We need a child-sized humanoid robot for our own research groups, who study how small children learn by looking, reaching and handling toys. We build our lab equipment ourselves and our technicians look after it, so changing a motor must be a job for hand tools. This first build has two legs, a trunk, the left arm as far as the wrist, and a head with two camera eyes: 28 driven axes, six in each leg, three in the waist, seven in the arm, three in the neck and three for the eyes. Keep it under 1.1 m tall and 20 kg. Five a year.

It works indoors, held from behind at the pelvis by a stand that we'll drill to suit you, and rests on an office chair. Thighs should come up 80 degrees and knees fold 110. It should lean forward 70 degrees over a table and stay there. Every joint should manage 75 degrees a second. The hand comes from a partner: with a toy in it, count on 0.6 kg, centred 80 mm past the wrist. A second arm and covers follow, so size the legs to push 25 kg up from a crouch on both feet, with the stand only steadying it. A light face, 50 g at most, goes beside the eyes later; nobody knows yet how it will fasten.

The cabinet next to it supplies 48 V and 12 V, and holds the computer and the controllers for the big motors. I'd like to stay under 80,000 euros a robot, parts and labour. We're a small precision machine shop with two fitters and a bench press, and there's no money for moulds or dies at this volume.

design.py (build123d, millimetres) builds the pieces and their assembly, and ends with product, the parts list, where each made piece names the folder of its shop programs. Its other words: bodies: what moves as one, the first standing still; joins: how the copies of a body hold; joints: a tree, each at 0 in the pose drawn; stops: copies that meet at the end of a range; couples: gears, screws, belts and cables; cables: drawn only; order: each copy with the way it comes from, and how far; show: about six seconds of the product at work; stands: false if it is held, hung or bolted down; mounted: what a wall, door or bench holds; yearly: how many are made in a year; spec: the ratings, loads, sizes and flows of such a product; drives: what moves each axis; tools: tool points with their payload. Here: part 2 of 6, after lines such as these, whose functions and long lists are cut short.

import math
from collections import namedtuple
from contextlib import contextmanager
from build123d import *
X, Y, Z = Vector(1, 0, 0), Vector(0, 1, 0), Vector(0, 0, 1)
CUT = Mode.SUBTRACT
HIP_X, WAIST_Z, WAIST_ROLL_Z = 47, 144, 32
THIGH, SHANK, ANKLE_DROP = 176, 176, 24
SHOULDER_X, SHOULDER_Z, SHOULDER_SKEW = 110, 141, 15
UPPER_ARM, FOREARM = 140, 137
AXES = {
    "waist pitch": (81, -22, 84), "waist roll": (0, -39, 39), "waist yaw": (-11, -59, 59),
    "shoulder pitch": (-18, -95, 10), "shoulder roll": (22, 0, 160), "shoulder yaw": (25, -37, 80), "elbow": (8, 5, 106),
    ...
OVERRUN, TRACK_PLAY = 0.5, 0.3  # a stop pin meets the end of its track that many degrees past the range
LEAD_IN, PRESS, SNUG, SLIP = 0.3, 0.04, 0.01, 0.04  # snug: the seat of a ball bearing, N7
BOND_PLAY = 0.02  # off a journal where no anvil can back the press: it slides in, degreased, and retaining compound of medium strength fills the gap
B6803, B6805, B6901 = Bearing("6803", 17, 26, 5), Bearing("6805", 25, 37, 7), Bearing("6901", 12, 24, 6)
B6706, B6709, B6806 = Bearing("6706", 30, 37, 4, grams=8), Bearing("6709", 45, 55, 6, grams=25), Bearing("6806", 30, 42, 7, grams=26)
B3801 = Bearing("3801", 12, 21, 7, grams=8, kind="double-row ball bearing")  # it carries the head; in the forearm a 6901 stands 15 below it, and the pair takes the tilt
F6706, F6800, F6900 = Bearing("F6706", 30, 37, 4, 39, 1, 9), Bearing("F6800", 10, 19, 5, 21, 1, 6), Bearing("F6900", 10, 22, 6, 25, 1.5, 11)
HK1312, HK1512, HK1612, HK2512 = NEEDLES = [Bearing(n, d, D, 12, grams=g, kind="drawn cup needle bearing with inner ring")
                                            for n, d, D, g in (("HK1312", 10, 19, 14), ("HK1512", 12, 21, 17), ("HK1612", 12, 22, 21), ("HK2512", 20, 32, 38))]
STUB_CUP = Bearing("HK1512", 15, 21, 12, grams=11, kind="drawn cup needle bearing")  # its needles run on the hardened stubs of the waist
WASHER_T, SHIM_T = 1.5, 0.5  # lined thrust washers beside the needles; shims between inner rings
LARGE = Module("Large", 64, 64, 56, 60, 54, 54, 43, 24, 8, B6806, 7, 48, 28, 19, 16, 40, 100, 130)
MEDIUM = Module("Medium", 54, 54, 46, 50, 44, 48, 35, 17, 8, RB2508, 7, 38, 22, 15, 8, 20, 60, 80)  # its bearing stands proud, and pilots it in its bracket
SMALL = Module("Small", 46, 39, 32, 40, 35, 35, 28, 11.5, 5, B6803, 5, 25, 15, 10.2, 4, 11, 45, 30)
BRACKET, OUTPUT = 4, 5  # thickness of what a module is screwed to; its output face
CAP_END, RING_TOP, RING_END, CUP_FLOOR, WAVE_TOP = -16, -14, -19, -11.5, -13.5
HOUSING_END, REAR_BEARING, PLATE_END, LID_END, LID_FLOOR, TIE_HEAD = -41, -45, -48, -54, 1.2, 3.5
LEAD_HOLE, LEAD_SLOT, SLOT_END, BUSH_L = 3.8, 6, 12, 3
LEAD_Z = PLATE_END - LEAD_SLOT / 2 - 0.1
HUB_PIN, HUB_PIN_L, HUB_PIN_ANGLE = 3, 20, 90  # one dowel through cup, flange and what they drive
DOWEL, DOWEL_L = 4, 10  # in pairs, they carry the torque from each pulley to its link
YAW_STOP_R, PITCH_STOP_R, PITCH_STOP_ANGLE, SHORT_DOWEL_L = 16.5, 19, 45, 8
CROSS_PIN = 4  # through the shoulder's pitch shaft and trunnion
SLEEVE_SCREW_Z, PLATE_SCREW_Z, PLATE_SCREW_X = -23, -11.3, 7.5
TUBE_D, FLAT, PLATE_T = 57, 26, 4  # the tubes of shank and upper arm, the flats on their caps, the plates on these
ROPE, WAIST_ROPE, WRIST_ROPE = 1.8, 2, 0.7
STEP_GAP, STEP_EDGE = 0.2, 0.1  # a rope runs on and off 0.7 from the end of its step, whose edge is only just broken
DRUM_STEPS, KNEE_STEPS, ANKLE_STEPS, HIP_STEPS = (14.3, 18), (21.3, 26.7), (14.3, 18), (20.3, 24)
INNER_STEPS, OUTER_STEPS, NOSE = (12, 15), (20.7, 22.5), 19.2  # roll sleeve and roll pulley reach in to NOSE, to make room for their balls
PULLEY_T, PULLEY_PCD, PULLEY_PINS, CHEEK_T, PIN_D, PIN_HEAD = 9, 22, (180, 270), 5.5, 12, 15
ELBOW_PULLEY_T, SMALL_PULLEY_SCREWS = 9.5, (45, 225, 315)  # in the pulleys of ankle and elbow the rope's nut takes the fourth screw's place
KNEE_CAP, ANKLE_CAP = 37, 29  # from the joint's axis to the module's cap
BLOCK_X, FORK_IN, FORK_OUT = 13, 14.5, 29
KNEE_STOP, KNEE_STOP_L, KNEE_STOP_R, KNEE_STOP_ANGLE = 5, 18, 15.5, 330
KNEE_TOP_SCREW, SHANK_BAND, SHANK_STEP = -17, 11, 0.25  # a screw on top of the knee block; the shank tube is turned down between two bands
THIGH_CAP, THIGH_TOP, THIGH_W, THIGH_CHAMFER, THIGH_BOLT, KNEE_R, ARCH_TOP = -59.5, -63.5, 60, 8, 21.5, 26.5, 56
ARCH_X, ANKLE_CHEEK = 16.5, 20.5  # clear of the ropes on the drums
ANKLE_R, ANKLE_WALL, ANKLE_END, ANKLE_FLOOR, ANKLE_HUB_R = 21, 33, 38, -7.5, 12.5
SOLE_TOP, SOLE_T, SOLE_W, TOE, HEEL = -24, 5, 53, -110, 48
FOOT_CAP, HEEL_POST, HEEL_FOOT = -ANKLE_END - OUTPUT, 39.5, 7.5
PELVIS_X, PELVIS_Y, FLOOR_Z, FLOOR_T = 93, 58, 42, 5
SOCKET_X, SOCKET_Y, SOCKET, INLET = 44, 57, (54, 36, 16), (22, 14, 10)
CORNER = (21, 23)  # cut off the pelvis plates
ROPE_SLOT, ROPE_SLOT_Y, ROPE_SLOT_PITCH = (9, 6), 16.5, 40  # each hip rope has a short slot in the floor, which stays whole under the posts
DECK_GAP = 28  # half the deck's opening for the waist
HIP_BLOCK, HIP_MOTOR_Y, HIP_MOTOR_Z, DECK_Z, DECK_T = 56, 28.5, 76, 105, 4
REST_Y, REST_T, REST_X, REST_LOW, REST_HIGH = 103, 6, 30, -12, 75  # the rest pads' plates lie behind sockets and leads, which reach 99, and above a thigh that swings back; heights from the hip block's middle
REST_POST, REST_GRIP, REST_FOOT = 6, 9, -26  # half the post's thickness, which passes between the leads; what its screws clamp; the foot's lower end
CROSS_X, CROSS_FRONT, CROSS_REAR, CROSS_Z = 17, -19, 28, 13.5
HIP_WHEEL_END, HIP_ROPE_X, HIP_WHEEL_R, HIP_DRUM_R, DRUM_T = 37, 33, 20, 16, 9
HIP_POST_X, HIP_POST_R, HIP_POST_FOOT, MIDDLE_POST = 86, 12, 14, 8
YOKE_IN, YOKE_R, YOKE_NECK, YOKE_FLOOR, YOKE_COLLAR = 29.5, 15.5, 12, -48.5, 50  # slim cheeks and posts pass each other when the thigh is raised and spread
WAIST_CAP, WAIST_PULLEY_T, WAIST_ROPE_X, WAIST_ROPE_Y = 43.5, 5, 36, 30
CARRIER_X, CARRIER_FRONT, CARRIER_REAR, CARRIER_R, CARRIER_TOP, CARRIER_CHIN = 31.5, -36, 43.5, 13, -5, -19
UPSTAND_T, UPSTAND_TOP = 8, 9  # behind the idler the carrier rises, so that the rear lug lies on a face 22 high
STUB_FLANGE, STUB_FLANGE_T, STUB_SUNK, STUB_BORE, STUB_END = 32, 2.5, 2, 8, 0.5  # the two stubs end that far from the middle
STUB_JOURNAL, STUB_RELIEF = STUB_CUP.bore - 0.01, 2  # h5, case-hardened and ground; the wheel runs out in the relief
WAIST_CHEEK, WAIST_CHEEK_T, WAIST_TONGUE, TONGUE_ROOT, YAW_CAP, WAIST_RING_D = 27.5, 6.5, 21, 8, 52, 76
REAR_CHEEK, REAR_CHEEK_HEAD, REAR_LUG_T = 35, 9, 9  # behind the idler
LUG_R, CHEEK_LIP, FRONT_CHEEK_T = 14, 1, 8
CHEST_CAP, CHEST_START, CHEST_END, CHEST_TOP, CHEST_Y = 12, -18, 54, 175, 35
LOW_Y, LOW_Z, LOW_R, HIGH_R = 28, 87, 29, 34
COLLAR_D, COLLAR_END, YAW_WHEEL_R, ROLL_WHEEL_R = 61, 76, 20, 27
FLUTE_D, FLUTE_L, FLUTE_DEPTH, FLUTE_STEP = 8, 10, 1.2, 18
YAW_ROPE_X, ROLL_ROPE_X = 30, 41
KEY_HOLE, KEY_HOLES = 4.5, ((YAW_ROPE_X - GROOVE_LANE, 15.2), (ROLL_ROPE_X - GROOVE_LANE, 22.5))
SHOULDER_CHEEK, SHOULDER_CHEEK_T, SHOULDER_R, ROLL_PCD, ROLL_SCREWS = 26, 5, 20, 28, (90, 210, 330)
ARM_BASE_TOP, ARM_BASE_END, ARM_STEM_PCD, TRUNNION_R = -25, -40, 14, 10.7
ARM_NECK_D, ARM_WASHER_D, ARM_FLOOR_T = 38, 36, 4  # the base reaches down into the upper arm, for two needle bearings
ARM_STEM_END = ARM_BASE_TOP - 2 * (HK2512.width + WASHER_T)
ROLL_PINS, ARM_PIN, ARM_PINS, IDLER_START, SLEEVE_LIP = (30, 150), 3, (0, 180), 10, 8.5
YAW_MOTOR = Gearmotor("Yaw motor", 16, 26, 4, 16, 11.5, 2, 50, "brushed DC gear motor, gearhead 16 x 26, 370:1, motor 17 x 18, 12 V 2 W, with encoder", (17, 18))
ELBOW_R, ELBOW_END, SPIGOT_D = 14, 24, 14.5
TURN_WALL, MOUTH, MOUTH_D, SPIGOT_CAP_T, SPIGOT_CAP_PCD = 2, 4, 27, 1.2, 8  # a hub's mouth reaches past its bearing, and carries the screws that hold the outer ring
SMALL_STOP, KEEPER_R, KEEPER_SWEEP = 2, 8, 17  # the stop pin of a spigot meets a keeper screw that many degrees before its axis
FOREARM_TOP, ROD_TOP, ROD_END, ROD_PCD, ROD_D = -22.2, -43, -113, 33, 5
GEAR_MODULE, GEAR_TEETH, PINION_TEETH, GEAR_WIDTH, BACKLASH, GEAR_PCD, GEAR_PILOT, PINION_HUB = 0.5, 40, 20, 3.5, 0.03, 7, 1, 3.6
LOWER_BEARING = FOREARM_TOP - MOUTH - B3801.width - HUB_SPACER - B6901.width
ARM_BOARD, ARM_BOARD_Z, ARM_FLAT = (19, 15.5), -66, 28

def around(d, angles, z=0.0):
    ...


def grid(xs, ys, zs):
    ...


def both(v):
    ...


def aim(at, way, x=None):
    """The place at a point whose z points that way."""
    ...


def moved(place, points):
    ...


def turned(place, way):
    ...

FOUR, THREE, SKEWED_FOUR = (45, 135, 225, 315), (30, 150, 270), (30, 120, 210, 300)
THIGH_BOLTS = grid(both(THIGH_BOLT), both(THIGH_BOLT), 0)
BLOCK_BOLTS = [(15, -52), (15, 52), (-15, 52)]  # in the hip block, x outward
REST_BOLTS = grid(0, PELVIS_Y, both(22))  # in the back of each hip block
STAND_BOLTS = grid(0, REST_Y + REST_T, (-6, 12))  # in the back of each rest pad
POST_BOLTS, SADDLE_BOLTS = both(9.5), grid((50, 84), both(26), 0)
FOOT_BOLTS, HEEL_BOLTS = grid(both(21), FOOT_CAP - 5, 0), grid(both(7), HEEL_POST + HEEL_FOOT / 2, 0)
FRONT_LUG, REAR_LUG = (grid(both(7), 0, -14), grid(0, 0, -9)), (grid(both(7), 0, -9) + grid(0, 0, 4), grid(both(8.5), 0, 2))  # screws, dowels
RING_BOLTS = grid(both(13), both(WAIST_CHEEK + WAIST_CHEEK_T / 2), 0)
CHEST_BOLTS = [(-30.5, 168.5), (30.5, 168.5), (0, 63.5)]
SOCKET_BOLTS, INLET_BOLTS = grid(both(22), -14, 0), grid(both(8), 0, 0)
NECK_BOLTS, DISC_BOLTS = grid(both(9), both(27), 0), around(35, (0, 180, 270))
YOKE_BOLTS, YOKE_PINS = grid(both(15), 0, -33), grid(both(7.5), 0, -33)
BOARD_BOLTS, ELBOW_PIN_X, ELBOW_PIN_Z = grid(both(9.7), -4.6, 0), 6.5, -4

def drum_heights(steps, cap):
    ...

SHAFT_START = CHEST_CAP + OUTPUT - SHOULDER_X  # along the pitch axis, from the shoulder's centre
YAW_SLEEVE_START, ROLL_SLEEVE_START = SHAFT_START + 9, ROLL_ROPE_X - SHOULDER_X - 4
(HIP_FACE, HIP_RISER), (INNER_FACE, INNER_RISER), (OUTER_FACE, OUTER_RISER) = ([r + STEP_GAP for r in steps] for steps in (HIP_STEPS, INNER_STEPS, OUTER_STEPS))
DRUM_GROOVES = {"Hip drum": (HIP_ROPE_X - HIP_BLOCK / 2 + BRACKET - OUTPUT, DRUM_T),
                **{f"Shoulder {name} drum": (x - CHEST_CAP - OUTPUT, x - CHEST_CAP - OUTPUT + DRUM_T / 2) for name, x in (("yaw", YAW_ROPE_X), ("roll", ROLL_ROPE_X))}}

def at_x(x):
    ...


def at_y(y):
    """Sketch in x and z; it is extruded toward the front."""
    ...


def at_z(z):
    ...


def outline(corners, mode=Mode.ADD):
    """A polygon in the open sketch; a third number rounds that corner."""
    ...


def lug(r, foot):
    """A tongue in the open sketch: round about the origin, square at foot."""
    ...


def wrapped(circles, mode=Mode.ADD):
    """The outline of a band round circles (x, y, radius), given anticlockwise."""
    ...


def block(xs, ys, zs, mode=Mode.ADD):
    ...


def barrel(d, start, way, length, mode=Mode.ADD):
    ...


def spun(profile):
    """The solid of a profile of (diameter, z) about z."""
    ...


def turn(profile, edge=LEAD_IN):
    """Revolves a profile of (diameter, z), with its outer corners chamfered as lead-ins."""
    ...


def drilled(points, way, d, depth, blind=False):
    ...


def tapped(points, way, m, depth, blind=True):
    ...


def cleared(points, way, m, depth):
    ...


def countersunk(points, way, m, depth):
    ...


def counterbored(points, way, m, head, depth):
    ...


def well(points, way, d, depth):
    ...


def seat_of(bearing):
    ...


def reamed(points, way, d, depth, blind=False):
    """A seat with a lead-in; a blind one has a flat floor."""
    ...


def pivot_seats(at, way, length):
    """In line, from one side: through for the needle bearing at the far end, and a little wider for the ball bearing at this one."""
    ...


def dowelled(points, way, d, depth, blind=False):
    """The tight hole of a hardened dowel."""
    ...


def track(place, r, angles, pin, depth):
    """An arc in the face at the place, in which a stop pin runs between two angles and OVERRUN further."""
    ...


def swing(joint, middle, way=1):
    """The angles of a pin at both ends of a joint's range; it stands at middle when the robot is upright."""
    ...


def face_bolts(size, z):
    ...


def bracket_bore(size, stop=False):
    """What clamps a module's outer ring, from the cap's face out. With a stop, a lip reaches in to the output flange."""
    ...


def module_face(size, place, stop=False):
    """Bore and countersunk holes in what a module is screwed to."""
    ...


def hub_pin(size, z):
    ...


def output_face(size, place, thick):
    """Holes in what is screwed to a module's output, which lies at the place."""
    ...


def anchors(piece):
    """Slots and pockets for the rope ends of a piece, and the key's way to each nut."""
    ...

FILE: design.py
# ======== Pulleys and pins
def make_drum(piece, steps, cap):
    """The stepped pulley on a module's output; the joint's axis lies at cap from the module."""
    high, low = drum_heights(steps, cap)
    with BuildPart() as drum:
        turn([(MEDIUM.pilot, 0), (2 * DRUM_STEPS[1], 0), (2 * DRUM_STEPS[1], low), (2 * DRUM_STEPS[0], low), (2 * DRUM_STEPS[0], high), (MEDIUM.pilot, high)], STEP_EDGE)
        output_face(MEDIUM, Location(), high)
        anchors(piece)
    return drum.part


def make_joint_pulley(piece, steps, mate, thick=PULLEY_T, screwed_through=False, pins=PULLEY_PINS):
    """The stepped pulley on a joint's axis, small step at z = 0."""
    step, bore, bolts = mate[1] - mate[0], PIN_D + SLIP + PRESS, SMALL_PULLEY_SCREWS if steps == ANKLE_STEPS else FOUR
    with BuildPart() as pulley:
        turn([(bore, 0), (2 * steps[0], 0), (2 * steps[0], step), (2 * steps[1], step), (2 * steps[1], thick), (bore, thick)], STEP_EDGE)
        if screwed_through:
            countersunk(around(PULLEY_PCD, bolts, thick), Z, 3, thick)
        else:
            tapped(around(PULLEY_PCD, bolts, thick), Z, 3, thick, blind=False)
        reamed(around(PULLEY_PCD, pins, thick), Z, DOWEL, thick)
        anchors(piece)
    return pulley.part


def pulley_holes(place, bolts=FOUR):
    """Screws and dowels of a pulley, through the cheek whose outer face lies at the place."""
    countersunk(moved(place, around(PULLEY_PCD, bolts)), turned(place, Z), 3, CHEEK_T)
    dowelled(moved(place, around(PULLEY_PCD, PULLEY_PINS)), turned(place, Z), DOWEL, CHEEK_T)


def make_pivot_pin(grip, bearing=F6800, d=PIN_D, head=PIN_HEAD, press=PRESS):
    """Pressed into a cheek, while its journal slides into a bearing; the head bears at z = 0. The large ones have a thread for a puller."""
    end, journal = -grip - bearing.width, bearing.bore - BOND_PLAY
    with BuildPart() as pin:
        turn([(0, 1.2), (head, 1.2), (head, 0), (d + press, 0), (d + press, -grip), (journal, -grip), (journal, end), (0, end)])
        if d == PIN_D:
            tapped([Z * 1.2], Z, 4, 6)
    return pin.part


def grooved(r, z, half, rim=1.5):
    """The outline of a rope groove with sloping flanks, from below."""
    return [(2 * (r + rim), z - half - rim / 2), (2 * r, z - half), (2 * r, z + half), (2 * (r + rim), z + half + rim / 2)]


def make_rope_drum(piece):
    """A plain drum on a medium module's output; its groove holds three turns."""
    r, (rope, top) = HIP_DRUM_R, DRUM_GROOVES[piece]
    with BuildPart() as drum:
        turn([(MEDIUM.pilot, 0), (2 * r + 3, 0), *grooved(r, rope, 3), (2 * r + 3, top), (MEDIUM.pilot, top)])
        output_face(MEDIUM, Location(), top)
        anchors(piece)
    return drum.part


# ======== Legs
def make_joint_block(bottom, top, screw_z, stop=False):
    """Stands between the shin plates and holds the bearings of knee or ankle."""
    with BuildPart() as joint:
        with BuildSketch(at_x(-BLOCK_X)):
            outline([(-FLAT, bottom), (FLAT, bottom), (FLAT, top), (-FLAT, top)])
        extrude(amount=2 * BLOCK_X)
        pivot_seats(X * BLOCK_X, X, 2 * BLOCK_X)
        for side in (-1, 1):
            tapped(grid(both(PLATE_SCREW_X), side * FLAT, screw_z), Y * side, 3, 8)
        if stop:
            track(aim(X * BLOCK_X, X), KNEE_STOP_R, swing("left knee", KNEE_STOP_ANGLE), KNEE_STOP, 3)
            tapped([Vector(0, KNEE_TOP_SCREW, top)], Z, 3, 7.5)
    return joint.part


def make_shin_plate(cap, past, screw):
    """The joint's axis lies at y = 0, the tube cap toward -y."""
    with BuildPart() as plate:
        with BuildSketch():
            outline([(-BLOCK_X, CAP_END - cap, 2), (BLOCK_X, CAP_END - cap, 2), (BLOCK_X, past, 2), (-BLOCK_X, past, 2)])
        extrude(amount=PLATE_T)
        countersunk(grid(both(PLATE_SCREW_X), (screw, PLATE_SCREW_Z - cap), PLATE_T), Z, 3, PLATE_T)
    return plate.part


def sleeve_holes(levels):
    for side in (-1, 1):
        drilled(grid(side * TUBE_D / 2, 0, levels), X * side, 3.1, 2.5)  # close on the screws, which carry the tube's twist


def make_shank_tube():
    half = (SHANK - KNEE_CAP - ANKLE_CAP) / 2 + CAP_END
    band, waist = half - SHANK_BAND, TUBE_D - 2 * SHANK_STEP
    with BuildPart() as tube:
        turn([(MEDIUM.od + 0.1, -half), (TUBE_D, -half), (TUBE_D, -band), (waist, -band), (waist, band), (TUBE_D, band), (TUBE_D, half), (MEDIUM.od + 0.1, half)])
        sleeve_holes(both(half - CAP_END + SLEEVE_SCREW_Z))
        with BuildSketch(at_y(0)):
            SlotOverall(34, 6.5)
        extrude(amount=TUBE_D, both=True, mode=CUT)
    return tube.part


def fork_holes(bolts=FOUR):
    """Pin seats through both cheeks, and the pulley's holes in the thin one."""
    reamed([X * -FORK_OUT], -X, PIN_D, 2 * FORK_OUT)
    pulley_holes(aim(X * -FORK_OUT, -X), bolts)


KNEE_STOP_AT = moved(aim(X * FORK_OUT, X), around(2 * KNEE_STOP_R, [KNEE_STOP_ANGLE]))[0]


def make_thigh():
    """Shell and knee fork in one, about the knee's axis."""
    top, w, c = THIGH + THIGH_TOP, THIGH_W / 2, THIGH_CHAMFER
    floor = THIGH + THIGH_CAP + LID_END - 3
    with BuildPart() as thigh:
        with BuildSketch(at_x(-FORK_OUT)) as side:
            outline([(-w, top), (-w, floor - 2, 8), (-21, ARCH_TOP - 6, 8), (-21, 0), (10, 0), (10, 38, 8), (w, floor + 2, 8), (w, top)])
            Circle(KNEE_R)
            fillet([v for v in side.vertices() if 5 < v.Y < KNEE_R], 6.5)
        extrude(amount=2 * FORK_OUT)
        with BuildSketch(at_z(top)):
            for x, y in ((1, 1), (1, -1), (-1, 1), (-1, -1)):
                outline([(x * (FORK_OUT - c), y * w), (x * FORK_OUT, y * w), (x * FORK_OUT, y * (w - c))])
        extrude(amount=ARCH_TOP - 6 - top, mode=CUT)
        with BuildSketch(at_y(0)):
            outline([(CHEEK_T - FORK_OUT, -w), (ARCH_X, -w), (ARCH_X, ARCH_TOP, 10), (-ARCH_X, ARCH_TOP, 10), (-ARCH_X, KNEE_R + 4), (CHEEK_T - FORK_OUT, KNEE_R + 4, 4.5)])
        extrude(amount=w, both=True, mode=CUT)
        barrel(MEDIUM.od + 0.4, Z * top, -Z, top - floor, CUT)
        with BuildSketch(at_y(-w)):
            with Locations((0, top - 27)):
                RectangleRounded(32, 34, 4.5)
        extrude(amount=-1, mode=CUT)
        with BuildSketch(at_y(-w)):
            with Locations((0, top - 19), (0, top - 35)):
                SlotOverall(22, 3.2)
        extrude(amount=-6, mode=CUT)
        drilled([Vector(0, w, THIGH + THIGH_CAP + LEAD_Z)], Y, LEAD_SLOT, 4)
        countersunk([Z * ARCH_TOP], -Z, 4, floor - ARCH_TOP)  # to push the module out
        tapped([p + Z * top for p in THIGH_BOLTS], Z, 3, 9)
        fork_holes()
        dowelled([KNEE_STOP_AT], X, KNEE_STOP, FORK_OUT - ARCH_X)
    return thigh.part


def make_thigh_flange():
    with BuildPart() as flange:
        with BuildSketch(at_z(THIGH_TOP - THIGH_CAP)):
            RectangleRounded(THIGH_W + 2, THIGH_W + 2, 5)
        extrude(amount=BRACKET + THIGH_CAP - THIGH_TOP)
        barrel(MEDIUM.od + 0.1, (0, 0, 0), -Z, THIGH_CAP - THIGH_TOP, CUT)
        module_face(MEDIUM, Location(), stop=True)
        track(Pos(0, 0, BRACKET), YAW_STOP_R, swing("left hip yaw", 270), DOWEL, BRACKET)
        countersunk([p + Z * BRACKET for p in THIGH_BOLTS], Z, 3, BRACKET + THIGH_CAP - THIGH_TOP)
    return flange.part


def make_ankle_fork():
    """About the pitch axis; the roll axis runs through its two end walls."""
    floor, bottom = ANKLE_FLOOR - ANKLE_DROP, -ANKLE_HUB_R - ANKLE_DROP
    with BuildPart() as fork:
        with BuildSketch(at_x(-FORK_OUT)):
            lug(ANKLE_R, bottom)
        extrude(amount=2 * FORK_OUT)
        block((CHEEK_T - FORK_OUT, ANKLE_CHEEK), both(ANKLE_R), (floor, ANKLE_R), CUT)
        with BuildSketch(at_y(ANKLE_END)):
            with Locations((0, -ANKLE_DROP)):
                lug(ANKLE_HUB_R, -ANKLE_HUB_R)
        extrude(amount=2 * ANKLE_END)
        block(both(ANKLE_HUB_R), both(ANKLE_WALL), (floor, 0), CUT)
        fork_holes(SMALL_PULLEY_SCREWS)
        reamed([Vector(0, ANKLE_END, -ANKLE_DROP)], Y, seat_of(F6800), ANKLE_END - ANKLE_WALL + 1, blind=True)
        front = aim((0, -ANKLE_END, -ANKLE_DROP), -Y)
        cleared(moved(front, around(SMALL.hub_pcd, FOUR)), -Y, 3, ANKLE_END - ANKLE_WALL)
        reamed([front.position], -Y, SMALL.pilot, ANKLE_END - ANKLE_WALL)
        reamed(moved(front, hub_pin(SMALL, 0)), -Y, HUB_PIN, ANKLE_END - ANKLE_WALL)
    return fork.part


def make_saddle(size, drop, half, rise, length, bolts, m):
    """An upright ring that a module is screwed to, on a foot that cradles it. The foot's underside is y = -drop."""
    with BuildPart() as saddle:
        with BuildSketch():
            lug(half, -drop)
        extrude(amount=BRACKET)
        block(both(half), (-drop, rise - drop), (-length, BRACKET))
        barrel(size.od + 0.4, (0, 0, 0), -Z, length, CUT)
        module_face(size, Location())
        tapped([Vector(x, -drop, z) for x, z in bolts], -Y, m, 2 * m + 1)
    return saddle.part


def make_foot_saddle():
    return make_saddle(SMALL, -SOLE_TOP, 25, 17, 12, [(p.X, p.Y - FOOT_CAP) for p in FOOT_BOLTS], 3)


def make_sole():
    with BuildPart() as sole:
        with BuildSketch(at_z(SOLE_TOP - SOLE_T)):
            outline([(-SOLE_W / 2, TOE, SOLE_W / 2), (SOLE_W / 2, TOE, SOLE_W / 2), (SOLE_W / 2, HEEL, 14), (-SOLE_W / 2, HEEL, 14)])
        extrude(amount=SOLE_T)
        countersunk([p + Z * (SOLE_TOP - SOLE_T) for p in FOOT_BOLTS + HEEL_BOLTS], -Z, 3, SOLE_T)
    return sole.part


def make_heel_post():
    with BuildPart() as post:
        with BuildSketch(at_y(HEEL_POST + CHEEK_T)):
            lug(11, SOLE_TOP)
        extrude(amount=CHEEK_T)
        block(both(11), (HEEL_POST, HEEL_POST + HEEL_FOOT), (SOLE_TOP, SOLE_TOP + 11))
        reamed([Y * (HEEL_POST + CHEEK_T)], Y, PIN_D, CHEEK_T)
        tapped([p + Z * SOLE_TOP for p in HEEL_BOLTS], -Z, 3, 8)
    return post.part


# ======== Hips and pelvis
def make_hip_yoke():
    out, bottom = YOKE_IN + CHEEK_T, THIGH_CAP + OUTPUT
    with BuildPart() as yoke:
        with BuildSketch(at_y(out)):
            half = [(YOKE_R, bottom), (YOKE_R, YOKE_FLOOR + 2), (YOKE_NECK, YOKE_FLOOR + 8, 8), (YOKE_NECK, -YOKE_R - 4, 8), (YOKE_R, -6, YOKE_R), (YOKE_R, YOKE_R, YOKE_R)]
            outline([*half, *((-x, *rest) for x, *rest in half[::-1])])
        extrude(amount=2 * out)
        with BuildSketch(at_x(0)):
            outline([(-YOKE_IN, YOKE_R), (-YOKE_IN, YOKE_FLOOR, 4.5), (YOKE_IN, YOKE_FLOOR, 4.5), (YOKE_IN, YOKE_R)])
            for side in (-1, 1):
                outline([(side * out, bottom), (side * (out - 6), bottom), (side * out, bottom + 6)])
        extrude(amount=YOKE_R, both=True, mode=CUT)
        barrel(YOKE_COLLAR, Z * bottom, Z, YOKE_FLOOR - bottom)
        reamed([Y * -out], -Y, PIN_D, 2 * out)
        pulley_holes(aim(Y * -out, -Y))
        countersunk(around(MEDIUM.hub_pcd, FOUR, YOKE_FLOOR), Z, 3, YOKE_FLOOR - bottom)
        reamed([Z * bottom], -Z, MEDIUM.pilot, YOKE_FLOOR - bottom)
        reamed(hub_pin(MEDIUM, bottom), -Z, HUB_PIN, YOKE_FLOOR - bottom)
        dowelled([Vector(0, -YAW_STOP_R, bottom)], -Z, DOWEL, YOKE_FLOOR - bottom)
    return yoke.part


def make_hip_cross():
    with BuildPart() as cross:
        with BuildSketch(at_y(CROSS_REAR)):
            RectangleRounded(2 * CROSS_X, 2 * CROSS_Z, 2)
        extrude(amount=CROSS_REAR - CROSS_FRONT)
        pivot_seats(Y * CROSS_REAR, Y, CROSS_REAR - CROSS_FRONT)
        reamed([X * CROSS_X], X, seat_of(F6900), 2 * CROSS_X)
    return cross.part


def make_hip_wheel():
    """Input of the hip's differential: two steps and a groove, z from the hip's centre."""
    a, b, bore = HIP_FACE, HIP_RISER, seat_of(F6900)
    with BuildPart() as wheel:
        turn([(bore, a), (2 * HIP_STEPS[0], a), (2 * HIP_STEPS[0], b), (2 * HIP_STEPS[1], b), (2 * HIP_STEPS[1], b + 4.5), (2 * HIP_WHEEL_R + 3, b + 4.5),
              *grooved(HIP_WHEEL_R, HIP_ROPE_X, 2), (2 * HIP_WHEEL_R + 3, HIP_WHEEL_END), (bore, HIP_WHEEL_END)], STEP_EDGE)
        anchors("Hip wheel")
    return wheel.part


def make_axle_spacer(span, ribs):
    """Between the inner rings of two bearings, whose seats open that far apart. Its ribs keep it in the middle of the bore until the axle is in."""
    half, rib = span / 2 - F6900.width + F6900.lip, F6900.od - 0.6
    with BuildPart() as spacer:
        turn([(F6900.bore + 0.2, -half), (13, -half), *(p for z in ribs for p in ((13, z - 0.6), (rib, z - 0.6), (rib, z + 0.6), (13, z + 0.6))), (13, half), (F6900.bore + 0.2, half)], 0.4)
    return spacer.part


def make_cross_spacer():
    return make_axle_spacer(2 * CROSS_X, both(HK1312.od / 2 + 1))


def make_wheel_spacer():
    return make_axle_spacer(HIP_WHEEL_END - HIP_FACE, (0,))


def make_hip_pulley():
    """A third dowel hole lets it serve both hips."""
    return make_joint_pulley("Hip pulley", HIP_STEPS, HIP_STEPS, pins=(90, *PULLEY_PINS))


def make_hip_axle():
    with BuildPart() as axle:
        turn([(0, -PELVIS_X), (F6900.bore - 0.01, -PELVIS_X), (F6900.bore - 0.01, PELVIS_X), (0, PELVIS_X)], 1)
        block((F6900.bore / 2 - 0.5, F6900.bore), both(F6900.bore), both(4), CUT)  # for the set screw
    return axle.part


def make_hip_post(thick, set_screw=False):
    with BuildPart() as post:
        with BuildSketch(at_x(-thick / 2)):
            wrapped([(0, 0, HIP_POST_R), (HIP_POST_FOOT, FLOOR_Z - 1, 1), (-HIP_POST_FOOT, FLOOR_Z - 1, 1)])
        extrude(amount=thick)
        reamed([X * thick / 2], X, F6900.bore, thick)
        tapped(grid(0, POST_BOLTS, FLOOR_Z), Z, 3, 8)
        reamed([Z * FLOOR_Z], Z, DOWEL, DOWEL_L - FLOOR_T + 0.5, blind=True)
        if set_screw:
            tapped([Z * -HIP_POST_R], -Z, 4, HIP_POST_R - 4, blind=False)
    return post.part


def block_bolts(z):
    return [Vector(side * (HIP_X + x), y, z) for side in (-1, 1) for x, y in BLOCK_BOLTS]


POSTS = (-(HIP_POST_X + PELVIS_X) / 2, 0, (HIP_POST_X + PELVIS_X) / 2)


def make_pelvis_floor():
    with BuildPart() as floor:
        with BuildSketch(at_z(FLOOR_Z)):
            half = [(PELVIS_X, -PELVIS_Y, 4), (PELVIS_X, PELVIS_Y - CORNER[1], 10), (PELVIS_X - CORNER[0], PELVIS_Y, 10)]
            outline([*half, *((-x, *rest) for x, *rest in half[::-1])])
            for side in (-1, 1):
                with Locations((side * (HIP_X - HIP_ROPE_X), -ROPE_SLOT_Y), (side * (HIP_X + HIP_ROPE_X), ROPE_SLOT_Y)):
                    with GridLocations(0, ROPE_SLOT_PITCH, 1, 2):
                        SlotOverall(*ROPE_SLOT, rotation=90, mode=CUT)
                with Locations((side * HIP_X, 0)):
                    RectangleRounded(36, 70, 8, mode=CUT)
        extrude(amount=FLOOR_T)
        countersunk(grid(POSTS, POST_BOLTS, FLOOR_Z + FLOOR_T), Z, 3, FLOOR_T)
        dowelled(grid(POSTS, 0, FLOOR_Z + FLOOR_T), Z, DOWEL, FLOOR_T)
        countersunk(block_bolts(FLOOR_Z), -Z, 4, FLOOR_T)
        tapped([p + Vector(0, PELVIS_Y - INLET[1] / 2, FLOOR_Z) for p in INLET_BOLTS], -Z, 2, FLOOR_T, blind=False)
    return floor.part


HIP_MOTORS = [aim((BRACKET - HIP_BLOCK / 2, -HIP_MOTOR_Y, 0), -X, -Z), aim((HIP_BLOCK / 2 - BRACKET, HIP_MOTOR_Y, 0), X, -Z)]


def make_hip_block():
    """Holds the two modules of one hip, head to tail; turned over, it serves the other side."""
    half, high = HIP_BLOCK / 2, (DECK_Z - FLOOR_Z - FLOOR_T) / 2
    with BuildPart() as hip:
        with BuildSketch(at_x(-half)):
            outline([(-PELVIS_Y, -high, high), (PELVIS_Y, -high, 2), (PELVIS_Y, high, 2), (-PELVIS_Y, high, high)])
        extrude(amount=HIP_BLOCK)
        with BuildSketch(at_x(-3)):
            RectangleRounded(2 * PELVIS_Y, 2 * high, 2)
        extrude(amount=half + 3)
        for place in HIP_MOTORS:
            barrel(MEDIUM.od + 0.2, place.position, turned(place, -Z), HIP_BLOCK, CUT)
            module_face(MEDIUM, place)
        for side in (-1, 1):
            tapped([Vector(x, y, side * high) for x, y in BLOCK_BOLTS], Z * side, 4, 9)
        tapped(REST_BOLTS, Y, 4, 8)
    return hip.part


def make_rest_pad():
    """Stands on the back of a hip block, about the block's middle. The robot lies on its plate, and the stand is screwed to it."""
    back, high = REST_Y + REST_T, (DECK_Z - FLOOR_Z - FLOOR_T) / 2
    with BuildPart() as pad:
        with BuildSketch(at_x(-REST_POST)):
            outline([(PELVIS_Y, REST_FOOT), (PELVIS_Y + REST_GRIP, REST_FOOT), (PELVIS_Y + REST_GRIP, REST_LOW, 3), (back, REST_LOW), (back, high), (PELVIS_Y, high)])
        extrude(amount=2 * REST_POST)
        with BuildSketch(at_y(back)):
            outline([(-REST_X, REST_LOW, 8), (REST_X, REST_LOW, 8), (REST_X, REST_HIGH, 8), (-REST_X, REST_HIGH, 8)])
        extrude(amount=REST_T)
        cleared([REST_BOLTS[0] + Y * REST_GRIP], Y, 4, REST_GRIP)  # its head lies under the post
        counterbored([REST_BOLTS[1] + Y * (back - PELVIS_Y)], Y, 4, back - PELVIS_Y - REST_GRIP, back - PELVIS_Y)
        tapped(STAND_BOLTS, Y, 5, 12)
    return pad.part


def saddle_bolts(z):
    return [Vector(side * p.X, p.Y, z) for side in (-1, 1) for p in SADDLE_BOLTS]


def make_pelvis_deck():
    with BuildPart() as deck:
        with BuildSketch(at_z(DECK_Z)):
            x, y = PELVIS_X - CORNER[0], PELVIS_Y - CORNER[1]
            half = [(DECK_GAP, 22, 8), (DECK_GAP, -PELVIS_Y, 2), (x, -PELVIS_Y, 10), (PELVIS_X, -y, 10), (PELVIS_X, y, 10), (x, PELVIS_Y, 10)]
            outline([*half, *((-x, *rest) for x, *rest in half[::-1])])
        extrude(amount=DECK_T)
        countersunk(block_bolts(DECK_Z + DECK_T), Z, 4, DECK_T)
        countersunk(saddle_bolts(DECK_Z), -Z, 4, DECK_T)
        tapped([p + q for p in grid(both(SOCKET_X), SOCKET_Y, DECK_Z + DECK_T) for q in SOCKET_BOLTS], Z, 3, DECK_T, blind=False)
    return deck.part


# ======== Waist
def make_waist_saddle():
    return make_saddle(LARGE, WAIST_Z - DECK_Z - DECK_T, LARGE.od / 2, 24, PELVIS_X - WAIST_CAP, [(p.Y, WAIST_CAP - p.X) for p in SADDLE_BOLTS], 4)


def make_waist_pulley():
    """On a waist module's output; its recess centres the stub."""
    r, top, web = WAIST_ROPE_Y - WAIST_ROPE / 2, WAIST_PULLEY_T, WAIST_PULLEY_T - STUB_SUNK
    with BuildPart() as pulley:
        turn([(LARGE.pilot, 0), (2 * r + 2, 0), *grooved(r, top / 2, 1.2, 1), (2 * r + 2, top), (STUB_FLANGE, top), (STUB_FLANGE, web), (LARGE.pilot, web)])
        cleared(around(LARGE.hub_pcd, FOUR, web), Z, 3, web)
        reamed(hub_pin(LARGE, web), Z, HUB_PIN, web)
        anchors("Waist pulley")
    return pulley.part


def make_waist_stub():
    """Screwed to the output with the pulley. It runs in two needle bearings 19 apart, so the carrier is one beam from module to module, and no ball bearing is cocked."""
    foot, end = WAIST_PULLEY_T - STUB_SUNK, WAIST_CAP - OUTPUT - STUB_END
    top, d = foot + STUB_FLANGE_T, STUB_JOURNAL
    with BuildPart() as stub:
        turn([(STUB_BORE, foot), (STUB_FLANGE - SLIP, foot), (STUB_FLANGE - SLIP, top), (d + 0.2, top), (d - 0.6, top + 0.4), (d - 0.6, top + STUB_RELIEF), (d, top + STUB_RELIEF + 0.3), (d, end), (STUB_BORE, end)], 0.5)
        countersunk(around(LARGE.hub_pcd, FOUR, top), Z, 3, STUB_FLANGE_T)
        drilled(hub_pin(LARGE, top), Z, HUB_PIN + 0.1, STUB_FLANGE_T)
    return stub.part


def make_waist_carrier():
    with BuildPart() as carrier:
        with BuildSketch(at_x(-CARRIER_X)):
            outline([(-CARRIER_R, -CARRIER_R), (CARRIER_R, -CARRIER_R), (CARRIER_R, CARRIER_R, 9), (-CARRIER_R, CARRIER_R, 9)])
        extrude(amount=2 * CARRIER_X)
        with BuildSketch(at_x(-CARRIER_R)):
            rise, chin = CARRIER_REAR - UPSTAND_T, CARRIER_FRONT + 14
            outline([(CARRIER_FRONT, CARRIER_CHIN), (chin, CARRIER_CHIN), (chin, -CARRIER_R), (CARRIER_REAR, -CARRIER_R), (CARRIER_REAR, UPSTAND_TOP), (rise, UPSTAND_TOP), (rise, CARRIER_TOP), (CARRIER_FRONT, CARRIER_TOP)])
        extrude(amount=2 * CARRIER_R)
        reamed([X * CARRIER_X], X, seat_of(STUB_CUP), 2 * CARRIER_X)
        for side, y, (bolts, pins) in ((-1, CARRIER_FRONT, FRONT_LUG), (1, CARRIER_REAR, REAR_LUG)):
            tapped([p + Y * y for p in bolts if p.Z < CARRIER_TOP], Y * side, 4, 10)
        tapped([p + Y * CARRIER_REAR for p in REAR_LUG[0] if p.Z > CARRIER_TOP], Y, 4, UPSTAND_T, blind=False)
        reamed([p + Y * CARRIER_REAR for p in REAR_LUG[1]], Y, DOWEL, UPSTAND_T)
        reamed([p + Y * CARRIER_FRONT for p in FRONT_LUG[1]], -Y, DOWEL, DOWEL_L - CHEEK_T + 1, blind=True)
    return carrier.part


def make_waist_lug(thick, stub, holes):
    """About the roll axis; its hollow stub carries the cheek, and at the rear the idler too. Dowels take the ropes' pull, and the lower screws their prying."""
    bolts, pins = ([Vector(p.X, p.Z - WAIST_ROLL_Z, thick) for p in points] for points in holes)
    foot = bolts[0].Y - 5.5
    with BuildPart() as ear:
        with BuildSketch():
            wrapped([(0, 0, LUG_R), (1 - CARRIER_R, foot + 1, 1), (CARRIER_R - 1, foot + 1, 1)])
        extrude(amount=thick)
        barrel(2 * LUG_R - 0.5, (0, 0, 0), -Z, SHIM_T)
        barrel(B6805.bore, (0, 0, 0), -Z, stub)
        drilled([Z * thick], Z, PIN_HEAD, thick + stub)
        countersunk(bolts, Z, 4, thick)
        dowelled(pins, Z, DOWEL, thick)
    return ear.part


def cheek_seat(thick):
    """The bearing of a waist cheek goes in from outside, against a lip."""
    barrel(B6805.od - 3, (0, 0, 0), Z, thick, CUT)
    reamed([Z * thick], Z, seat_of(B6805), thick - CHEEK_LIP, blind=True)

def make_waist_cheek():
    """Roll pulley and front upright of the waist yoke in one."""
    r, top = WAIST_ROPE_X - WAIST_ROPE / 2, YAW_CAP - BRACKET
    with BuildPart() as cheek:
        with BuildSketch() as plan:
            Circle(r)
            outline([(-WAIST_TONGUE, 0), (WAIST_TONGUE, 0), (WAIST_TONGUE, top), (-WAIST_TONGUE, top)])
            fillet(plan.vertices().filter_by_position(Axis.Y, r / 2, r), TONGUE_ROOT)
        extrude(amount=FRONT_CHEEK_T)
        with BuildSketch(at_z(FRONT_CHEEK_T)):
            with Locations((0, top - 14)):
                RectangleRounded(2 * WAIST_TONGUE - 8, 22, 4.5)
        extrude(amount=-0.3, mode=CUT)
        cheek_seat(FRONT_CHEEK_T)
        tapped(grid(both(RING_BOLTS[-1].X), top, WAIST_CHEEK_T / 2), Y, 3, 9)
        anchors("Waist cheek")
    return cheek.part


def make_rear_waist_cheek():
    """Stands behind the idler; its head reaches in over it."""
    top, inner = YAW_CAP - BRACKET, WAIST_CHEEK - REAR_CHEEK
    with BuildPart() as cheek:
        with BuildSketch():
            lug(WAIST_TONGUE, top)
        extrude(amount=WAIST_CHEEK_T)
        block(both(WAIST_TONGUE), (top - REAR_CHEEK_HEAD, top), (inner, 0))
        cheek_seat(WAIST_CHEEK_T)
        tapped(grid(both(RING_BOLTS[-1].X), top, inner + WAIST_CHEEK_T / 2), Y, 3, REAR_CHEEK_HEAD, blind=False)
    return cheek.part


def make_waist_idler():
    """Turns freely on the roll axis, and leads the rear rope from one waist pulley to the other."""
    r = WAIST_ROPE_X - WAIST_ROPE / 2
    with BuildPart() as idler:
        turn([(seat_of(B6805), 0), (2 * r + 2, 0), *grooved(r, WAIST_ROPE_Y - WAIST_CHEEK, 1.2, 1), (2 * r + 2, B6805.width), (seat_of(B6805), B6805.width)])
    return idler.part


def make_waist_ring():
    with BuildPart() as ring:
        turn([*bracket_bore(MEDIUM, stop=True), (WAIST_RING_D, BRACKET), (WAIST_RING_D, -BRACKET), (MEDIUM.od + 0.1, -BRACKET), (MEDIUM.od + 0.1, 0)])
        countersunk(face_bolts(MEDIUM, BRACKET), Z, 3, BRACKET)
        track(Pos(0, 0, BRACKET), YAW_STOP_R, swing("waist yaw", 270 + SHOULDER_SKEW), DOWEL, BRACKET)
        countersunk([p + Z * BRACKET for p in RING_BOLTS], Z, 3, 2 * BRACKET)
    return ring.part


# ======== Chest and shoulder
CHEST_MOTORS = [aim((CHEST_CAP, y, z), X, x) for y, z, x in ((0, SHOULDER_Z, -Z), (-LOW_Y, LOW_Z, -Z), (LOW_Y, LOW_Z, -Z))]


def chest_outline():
    """Round the three modules, with a flat keel and square shoulders."""
    keel = YAW_CAP + OUTPUT
    outline([(-LOW_Y - LOW_R, LOW_Z - LOW_R, LOW_R), (LOW_Y + LOW_R, LOW_Z - LOW_R, LOW_R), (LOW_Y + LOW_R, LOW_Z + 24, 22), (CHEST_Y, LOW_Z + 31, 6.5), (CHEST_Y, CHEST_TOP, 5),
             (-CHEST_Y, CHEST_TOP, 5), (-CHEST_Y, LOW_Z + 31, 6.5), (-LOW_Y - LOW_R, LOW_Z + 24, 22)])
    outline([(-22, keel), (22, keel), (LOW_Y, keel + 1), (-LOW_Y, keel + 1)])


def make_chest_frame():
    keel, face = YAW_CAP + OUTPUT, CHEST_CAP + BRACKET
    with BuildPart() as frame:
        with BuildSketch(at_x(CHEST_START)):
            chest_outline()
        extrude(amount=face - CHEST_START)
        for place, size in zip(CHEST_MOTORS, (LARGE, MEDIUM, MEDIUM)):
            barrel(size.od + 0.2, place.position, -X, CHEST_CAP - CHEST_START, CUT)
            module_face(size, place, stop=size is LARGE)
        track(CHEST_MOTORS[0] * Pos(0, 0, BRACKET), PITCH_STOP_R, swing("shoulder pitch", PITCH_STOP_ANGLE + 180), DOWEL, BRACKET)
        with BuildSketch(at_y(-CHEST_Y)):
            with Locations(((CHEST_START + face) / 2, SHOULDER_Z + 5)):
                RectangleRounded(face - CHEST_START - 8, 44, 4.5)
        extrude(amount=-1.5, mode=CUT)
        with BuildSketch(at_y(-CHEST_Y)):
            with Locations((-1, CHEST_TOP - 15)):
                SlotOverall(20, 5, rotation=90)
        extrude(amount=-4, mode=CUT)
        with BuildSketch(at_y(-CHEST_Y)):
            with Locations((1, SHOULDER_Z - 7)):
                RectangleRounded(12, 12, 2.5)
        extrude(amount=-2.2, mode=CUT)
        well([Z * CHEST_TOP], Z, 23.5, CHEST_TOP - keel - OUTPUT)  # way in for the waist's screws
        cleared(around(MEDIUM.hub_pcd, FOUR, keel), -Z, 3, OUTPUT)
        reamed([Z * keel], -Z, MEDIUM.pilot, OUTPUT)
        reamed(hub_pin(MEDIUM, keel), -Z, HUB_PIN, OUTPUT)
        dowelled([Vector(0, -YAW_STOP_R, keel)], -Z, DOWEL, 8)
        tapped([Vector(face, y, z) for y, z in CHEST_BOLTS[:2]], X, 3, 9)
        tapped([Vector(face, *CHEST_BOLTS[2])], X, 3, BRACKET + 1, blind=False)
        tapped([p + Z * CHEST_TOP for p in NECK_BOLTS], Z, 3, 8)
    return frame.part


def make_rope_housing():
    """Covers the shoulder's rope drums, and carries its outer bearing."""
    start, floor, waist = CHEST_CAP + BRACKET, CHEST_END - 3, LOW_Z + 31
    with BuildPart() as housing:
        with BuildSketch(at_x(start)):
            half = [(LOW_Y + LOW_R, LOW_Z - LOW_R, LOW_R), (LOW_Y + LOW_R, LOW_Z + 21, 22), (CHEST_Y + 5, waist, 9), (HIGH_R - 1, SHOULDER_Z)]
            outline([*half, *((-y, *rest) for y, *rest in half[::-1])])
            with Locations((0, SHOULDER_Z)):
                Circle(HIGH_R - 1)
        extrude(amount=CHEST_END - start)
        with BuildSketch(at_x(start)):
            outline([(-CHEST_Y, waist), (CHEST_Y, waist), (CHEST_Y, CHEST_TOP, 5), (-CHEST_Y, CHEST_TOP, 5)])
        extrude(amount=5)
        with Locations(aim((0, 0, SHOULDER_Z), X)):
            add(spun([(0, CHEST_END), (COLLAR_D + 2, CHEST_END), (COLLAR_D + 2, CHEST_END + 8), (COLLAR_D, CHEST_END + 8), (COLLAR_D, COLLAR_END - 7), (COLLAR_D - 2, COLLAR_END - 7), (COLLAR_D - 2, COLLAR_END), (0, COLLAR_END)]))
        with BuildSketch(at_x(start)):
            wrapped([(0, SHOULDER_Z, ROLL_WHEEL_R + 2.5), (-LOW_Y, LOW_Z, HIP_DRUM_R + 2.5), (LOW_Y, LOW_Z, HIP_DRUM_R + 2.5)])
        extrude(amount=floor - start, mode=CUT)
        with BuildSketch(at_x(CHEST_END)):
            for y, z, r, angles in ((0, SHOULDER_Z, HIGH_R - 1, range(0, 181, FLUTE_STEP)), *((s * LOW_Y, LOW_Z, LOW_R, [90 - s * FLUTE_STEP * k for k in range(5, 10)]) for s in (-1, 1))):
                with Locations(*(Vector(y, z) + p for p in around(2 * (r - FLUTE_DEPTH) + FLUTE_D, angles))):
                    Circle(FLUTE_D / 2)
        extrude(amount=-FLUTE_L, mode=CUT)
        barrel(B6709.od - 4, (floor, 0, SHOULDER_Z), X, COLLAR_END - floor, CUT)
        reamed([Vector(COLLAR_END, 0, SHOULDER_Z)], X, seat_of(B6709), B6709.width, blind=True)
        drilled([Vector(x, HIGH_R, SHOULDER_Z + z) for x, z in KEY_HOLES], Y, KEY_HOLE, HIGH_R - 12)  # to the sleeves' rope nuts
        countersunk([Vector(start + 5, y, z) for y, z in CHEST_BOLTS[:2]], X, 3, 5)
        counterbored([Vector(CHEST_END, *CHEST_BOLTS[2])], X, 3, CHEST_END - start - 26, CHEST_END - start)
    return housing.part


def make_pitch_shaft():
    z, flange, journal = SHAFT_START, 2 * PITCH_STOP_R + 8, HK1512.bore - BOND_PLAY
    with BuildPart() as shaft:
        turn([(0, z + 2.5), (LARGE.pilot, z + 2.5), (LARGE.pilot, z), (flange, z), (flange, z + 4), (15, z + 4), (15, YAW_SLEEVE_START - WASHER_T), (journal, YAW_SLEEVE_START - WASHER_T), (journal, TRUNNION_R - 2), (0, TRUNNION_R - 2)])
        cleared(around(LARGE.hub_pcd, FOUR, z), -Z, 3, 4)
        reamed(hub_pin(LARGE, z), -Z, HUB_PIN, 4)
        dowelled(around(2 * PITCH_STOP_R, [PITCH_STOP_ANGLE], z), -Z, DOWEL, 4)
        dowelled([X * HK1512.bore / 2], X, CROSS_PIN, HK1512.bore)
    return shaft.part


def make_sleeve(piece, steps, wheel, rope, collar, nose, bore, play=0):
    """A shoulder sleeve: rope wheel at one end, then the shoulder for the bearing that it carries, two steps at the other end. bore: its inside, from the steps to the wheel."""
    start, riser, journal = bore[-1][1], -steps[1] - STEP_GAP, 2 * steps[1] - play
    with BuildPart() as sleeve:
        turn([(2 * wheel + 3, start), *grooved(wheel, rope, 2), (2 * wheel + 3, rope + 4), (2 * steps[1] + 2, rope + 4), (2 * steps[1] + 2, collar), (journal, collar),
              (journal, riser), (2 * steps[0], riser), (2 * steps[0], nose), *bore], STEP_EDGE)
        anchors(piece)
    return sleeve.part


def make_yaw_sleeve():
    """Its lip holds the rope ends; one needle bearing lies behind it, the other in the wheel."""
    lip, seat = -INNER_FACE - SLEEVE_LIP, YAW_SLEEVE_START + HK1612.width
    bore = [(13, -INNER_FACE), (13, lip), (seat_of(HK1512), lip), (seat_of(HK1512), lip - HK1512.width), (HK1512.od + 0.4, lip - HK1512.width - 1), (HK1512.od + 0.4, seat + 1), (seat_of(HK1612), seat), (seat_of(HK1612), YAW_SLEEVE_START)]
    return make_sleeve("Yaw sleeve", INNER_STEPS, YAW_WHEEL_R, YAW_ROPE_X - SHOULDER_X, ROLL_SLEEVE_START - F6706.lip, -INNER_FACE, bore)


def make_roll_sleeve():
    lip, free = -NOSE - SLEEVE_LIP, B6706.bore + 0.6
    bore = [(free, -NOSE), (free, lip + 0.4), (B6706.od - 2.5, lip + 0.4), (B6706.od - 2.5, lip), (seat_of(B6706), lip), (seat_of(B6706), ROLL_SLEEVE_START)]
    return make_sleeve("Roll sleeve", OUTER_STEPS, ROLL_WHEEL_R, ROLL_ROPE_X - SHOULDER_X, COLLAR_END - B6709.width - SHOULDER_X, -NOSE, bore, BOND_PLAY)


def make_trunnion():
    """The shoulder's roll axle, +z to the front. Behind, washers and shims fill it from the shoulder to the rear cheek's bearing."""
    end, back, d = SHOULDER_CHEEK + SHOULDER_CHEEK_T, WASHER_T - IDLER_START, HK1312.bore
    with BuildPart() as trunnion:
        turn([(0, -end), (d, -end), (d, back), (2 * TRUNNION_R, back), (2 * TRUNNION_R, INNER_STEPS[0]), (16, INNER_STEPS[0]), (16, NOSE - WASHER_T), (PIN_D, NOSE - WASHER_T),
              (PIN_D, NOSE), (d, NOSE), (d, end), (0, end)])
        reamed([X * -TRUNNION_R], -X, HK1512.bore, 2 * TRUNNION_R)
        dowelled([Y * TRUNNION_R], Y, CROSS_PIN, 2 * TRUNNION_R)
        tapped([Z * end], Z, 4, 8)
    return trunnion.part


def make_shoulder_idler():
    """Its needle bearing lies under both ropes."""
    (small, large), bore, hub = INNER_STEPS, seat_of(HK1312), HK1312.od + 2
    start, end = IDLER_START, IDLER_START + HK1312.width
    with BuildPart() as idler:
        turn([(bore, start), (hub, start), (hub, INNER_FACE), (2 * small, INNER_FACE), (2 * small, INNER_RISER), (2 * large, INNER_RISER), (2 * large, INNER_RISER + 4),
              (2 * small, INNER_RISER + 4), (2 * small, end), (bore, end)], STEP_EDGE)
    return idler.part


def make_roll_pulley():
    (small, large), bore, nose = OUTER_STEPS, seat_of(HK1312), 2 * (NOSE - 0.4)
    with BuildPart() as pulley:
        turn([(bore, NOSE), (nose, NOSE), (nose, OUTER_FACE), (2 * small, OUTER_FACE), (2 * small, OUTER_RISER), (2 * large, OUTER_RISER), (2 * large, SHOULDER_CHEEK), (bore, SHOULDER_CHEEK)], STEP_EDGE)
        tapped(around(ROLL_PCD, ROLL_SCREWS, SHOULDER_CHEEK), Z, 3, SHOULDER_CHEEK - NOSE, blind=False)
        reamed(around(ROLL_PCD, ROLL_PINS, SHOULDER_CHEEK), Z, DOWEL, SHOULDER_CHEEK - NOSE)
        anchors("Roll pulley")
    return pulley.part


def make_shoulder_cheek(pulley=True):
    with BuildPart() as cheek:
        with BuildSketch():
            wrapped([(0, 0, SHOULDER_R - 2), (1 - SHOULDER_R, ARM_BASE_END + 1, 1), (SHOULDER_R - 1, ARM_BASE_END + 1, 1)])
        extrude(amount=SHOULDER_CHEEK_T)
        reamed([Vector()], -Z, seat_of(HK1312 if pulley else F6900), SHOULDER_CHEEK_T)
        if pulley:
            countersunk(around(ROLL_PCD, ROLL_SCREWS, SHOULDER_CHEEK_T), Z, 3, SHOULDER_CHEEK_T)
            dowelled([*around(ROLL_PCD, ROLL_PINS, SHOULDER_CHEEK_T), *(Vector(p.X, p.Z, SHOULDER_CHEEK_T) for p in YOKE_PINS)], Z, DOWEL, SHOULDER_CHEEK_T)
        countersunk([Vector(p.X, p.Z, SHOULDER_CHEEK_T) for p in YOKE_BOLTS], Z, 3, SHOULDER_CHEEK_T)
    return cheek.part


def make_arm_base():
    """Its needle bearings take the yaw rope's pull and the arm's tilt, 6.5 kN on the upper one at most; a thrust washer lies at each end."""
    end = ARM_STEM_END + WASHER_T + 0.1
    with BuildPart() as base:
        block(both(SHOULDER_R), both(SHOULDER_CHEEK), (ARM_BASE_END, ARM_BASE_TOP))
        barrel(ARM_NECK_D, Z * ARM_BASE_END, -Z, ARM_BASE_END - end)
        reamed([Z * ARM_BASE_TOP], Z, seat_of(HK2512), ARM_BASE_TOP - end)
        for side in (-1, 1):
            tapped([p + Y * side * SHOULDER_CHEEK for p in YOKE_BOLTS], Y * side, 3, 8)
        reamed([p - Y * SHOULDER_CHEEK for p in YOKE_PINS], -Y, DOWEL, DOWEL_L - SHOULDER_CHEEK_T + 0.5, blind=True)
    return base.part


def make_arm_pulley():
    (small, large), a, b, end = INNER_STEPS, -INNER_FACE, -INNER_RISER, ARM_STEM_END
    with BuildPart() as pulley:
        turn([(6.5, a), (2 * small, a), (2 * small, b), (2 * large, b), (2 * large, b - 6), (26, b - 6), (26, ARM_BASE_TOP + WASHER_T), (HK2512.bore, ARM_BASE_TOP + WASHER_T),
              (HK2512.bore, end), (6.5, end)], STEP_EDGE)
        tapped(around(ARM_STEM_PCD, FOUR, end), -Z, 3, 9)
        dowelled(around(ARM_STEM_PCD, ARM_PINS, end), -Z, ARM_PIN, DOWEL_L / 2 + 0.5, blind=True)
        anchors("Arm pulley")
    return pulley.part


def make_upper_arm():
    top, end, bore = ARM_BASE_END - 1, ANKLE_CAP - UPPER_ARM - CAP_END, MEDIUM.od + 0.1
    floor, under, recess = ARM_STEM_END, ARM_STEM_END - ARM_FLOOR_T, ARM_NECK_D + 1
    with BuildPart() as arm:
        turn([(6.5, floor), (recess, floor), (recess, top), (recess + 2, top), (TUBE_D, top - 13), (TUBE_D, end), (bore, end), (bore, under), (6.5, under)])
        countersunk(around(ARM_STEM_PCD, FOUR, under), -Z, 3, ARM_FLOOR_T)
        reamed(around(ARM_STEM_PCD, ARM_PINS, floor), Z, ARM_PIN, ARM_FLOOR_T)
        sleeve_holes(end + CAP_END - SLEEVE_SCREW_Z)
        drilled([Vector(0, TUBE_D / 2, ANKLE_CAP - UPPER_ARM - LEAD_Z)], Y, LEAD_SLOT, 2.5)
        block(both(TUBE_D), (-TUBE_D, -ARM_FLAT), (ARM_BOARD_Z - 8, ARM_BOARD_Z + 8), CUT)
    return arm.part


# ======== Elbow, forearm and wrist
def make_elbow_cheek():
    with BuildPart() as cheek:
        with BuildSketch():
            lug(BLOCK_X, ANKLE_CAP - CAP_END)
        extrude(amount=PLATE_T)
        reamed([Vector()], -Z, seat_of(F6900), PLATE_T)
        countersunk(grid(both(PLATE_SCREW_X), ANKLE_CAP - PLATE_SCREW_Z, PLATE_T), Z, 3, PLATE_T)
        dowelled(grid(both(ELBOW_PIN_X), ANKLE_CAP - ELBOW_PIN_Z, PLATE_T), Z, DOWEL, PLATE_T)
    return cheek.part


def make_elbow_axle():
    a, b = FLAT - F6900.lip, FLAT - F6900.lip + F6900.width
    with BuildPart() as axle:
        turn([(0, -b), (F6900.bore, -b), (F6900.bore, -a), (PIN_D + PRESS, -a), (PIN_D + PRESS, a), (F6900.bore, a), (F6900.bore, b), (0, b)])
    return axle.part


def spigot(way, root, shoulder, journal):
    """A post for a turning joint: shoulder, bearing journal, and a hole for the stop pin."""
    r = SPIGOT_D / 2
    barrel(SPIGOT_D, way * root, way, shoulder - root)
    barrel(B3801.bore, way * shoulder, way, journal)
    reamed([way * (shoulder - 1.5) - Y * r], -Y, SMALL_STOP, r - 1.3, blind=journal > B3801.width)


def make_spigot_cap():
    """Holds the inner ring of the head's bearing on its spigot."""
    bore = YAW_MOTOR.shaft + 0.2
    with BuildPart() as cap:
        turn([(bore, 0), (SPIGOT_D, 0), (SPIGOT_D, SPIGOT_CAP_T), (bore, SPIGOT_CAP_T)], 0.1)
        countersunk(around(SPIGOT_CAP_PCD, (0, 180), SPIGOT_CAP_T), Z, 1.6, SPIGOT_CAP_T)
    return cap.part


def keepers(joint):
    """The ways of the two screws in a hub's mouth. They hold the outer ring, and the spigot's pin stops on their tips."""
    return around(2, [270 + side * (AXES[joint][2] + OVERRUN + KEEPER_SWEEP) for side in (-1, 1)])


def mouth_holes(joint, end, way):
    """In a mouth that opens that way at the height end."""
    for out in keepers(joint):
        tapped([Z * end - way * (MOUTH - 1.5) + out * MOUTH_D / 2], out, 3, (MOUTH_D - B3801.od) / 2 + 0.3, blind=False)


def make_elbow_block():
    with BuildPart() as elbow:
        with BuildSketch(at_x(-FORK_IN)):
            half = (SPIGOT_D / 2 + 1, -ELBOW_R), (ELBOW_R, -5, 8), (ELBOW_R, ELBOW_R, ELBOW_R)
            outline([*half, *((-y, *rest) for y, *rest in half[::-1])])
        extrude(amount=FORK_IN + ELBOW_END)
        end = LOWER_BEARING - GEAR_PILOT
        spigot(-Z, ELBOW_R, MOUTH - FOREARM_TOP, FOREARM_TOP - MOUTH - end)
        tapped(around(GEAR_PCD, (0, 180), end), -Z, 2, 6.5)
        reamed(around(GEAR_PCD, [90], end), -Z, SMALL_STOP, 5, blind=True)
        reamed([X * ELBOW_END], X, PIN_D, FORK_IN + ELBOW_END)
        tapped(moved(aim(X * -FORK_IN, -X), around(PULLEY_PCD, SMALL_PULLEY_SCREWS)), -X, 3, 8)
        dowelled(moved(aim(X * -FORK_IN, -X), around(PULLEY_PCD, PULLEY_PINS)), -X, DOWEL, DOWEL_L / 2 + 0.5, blind=True)
    return elbow.part
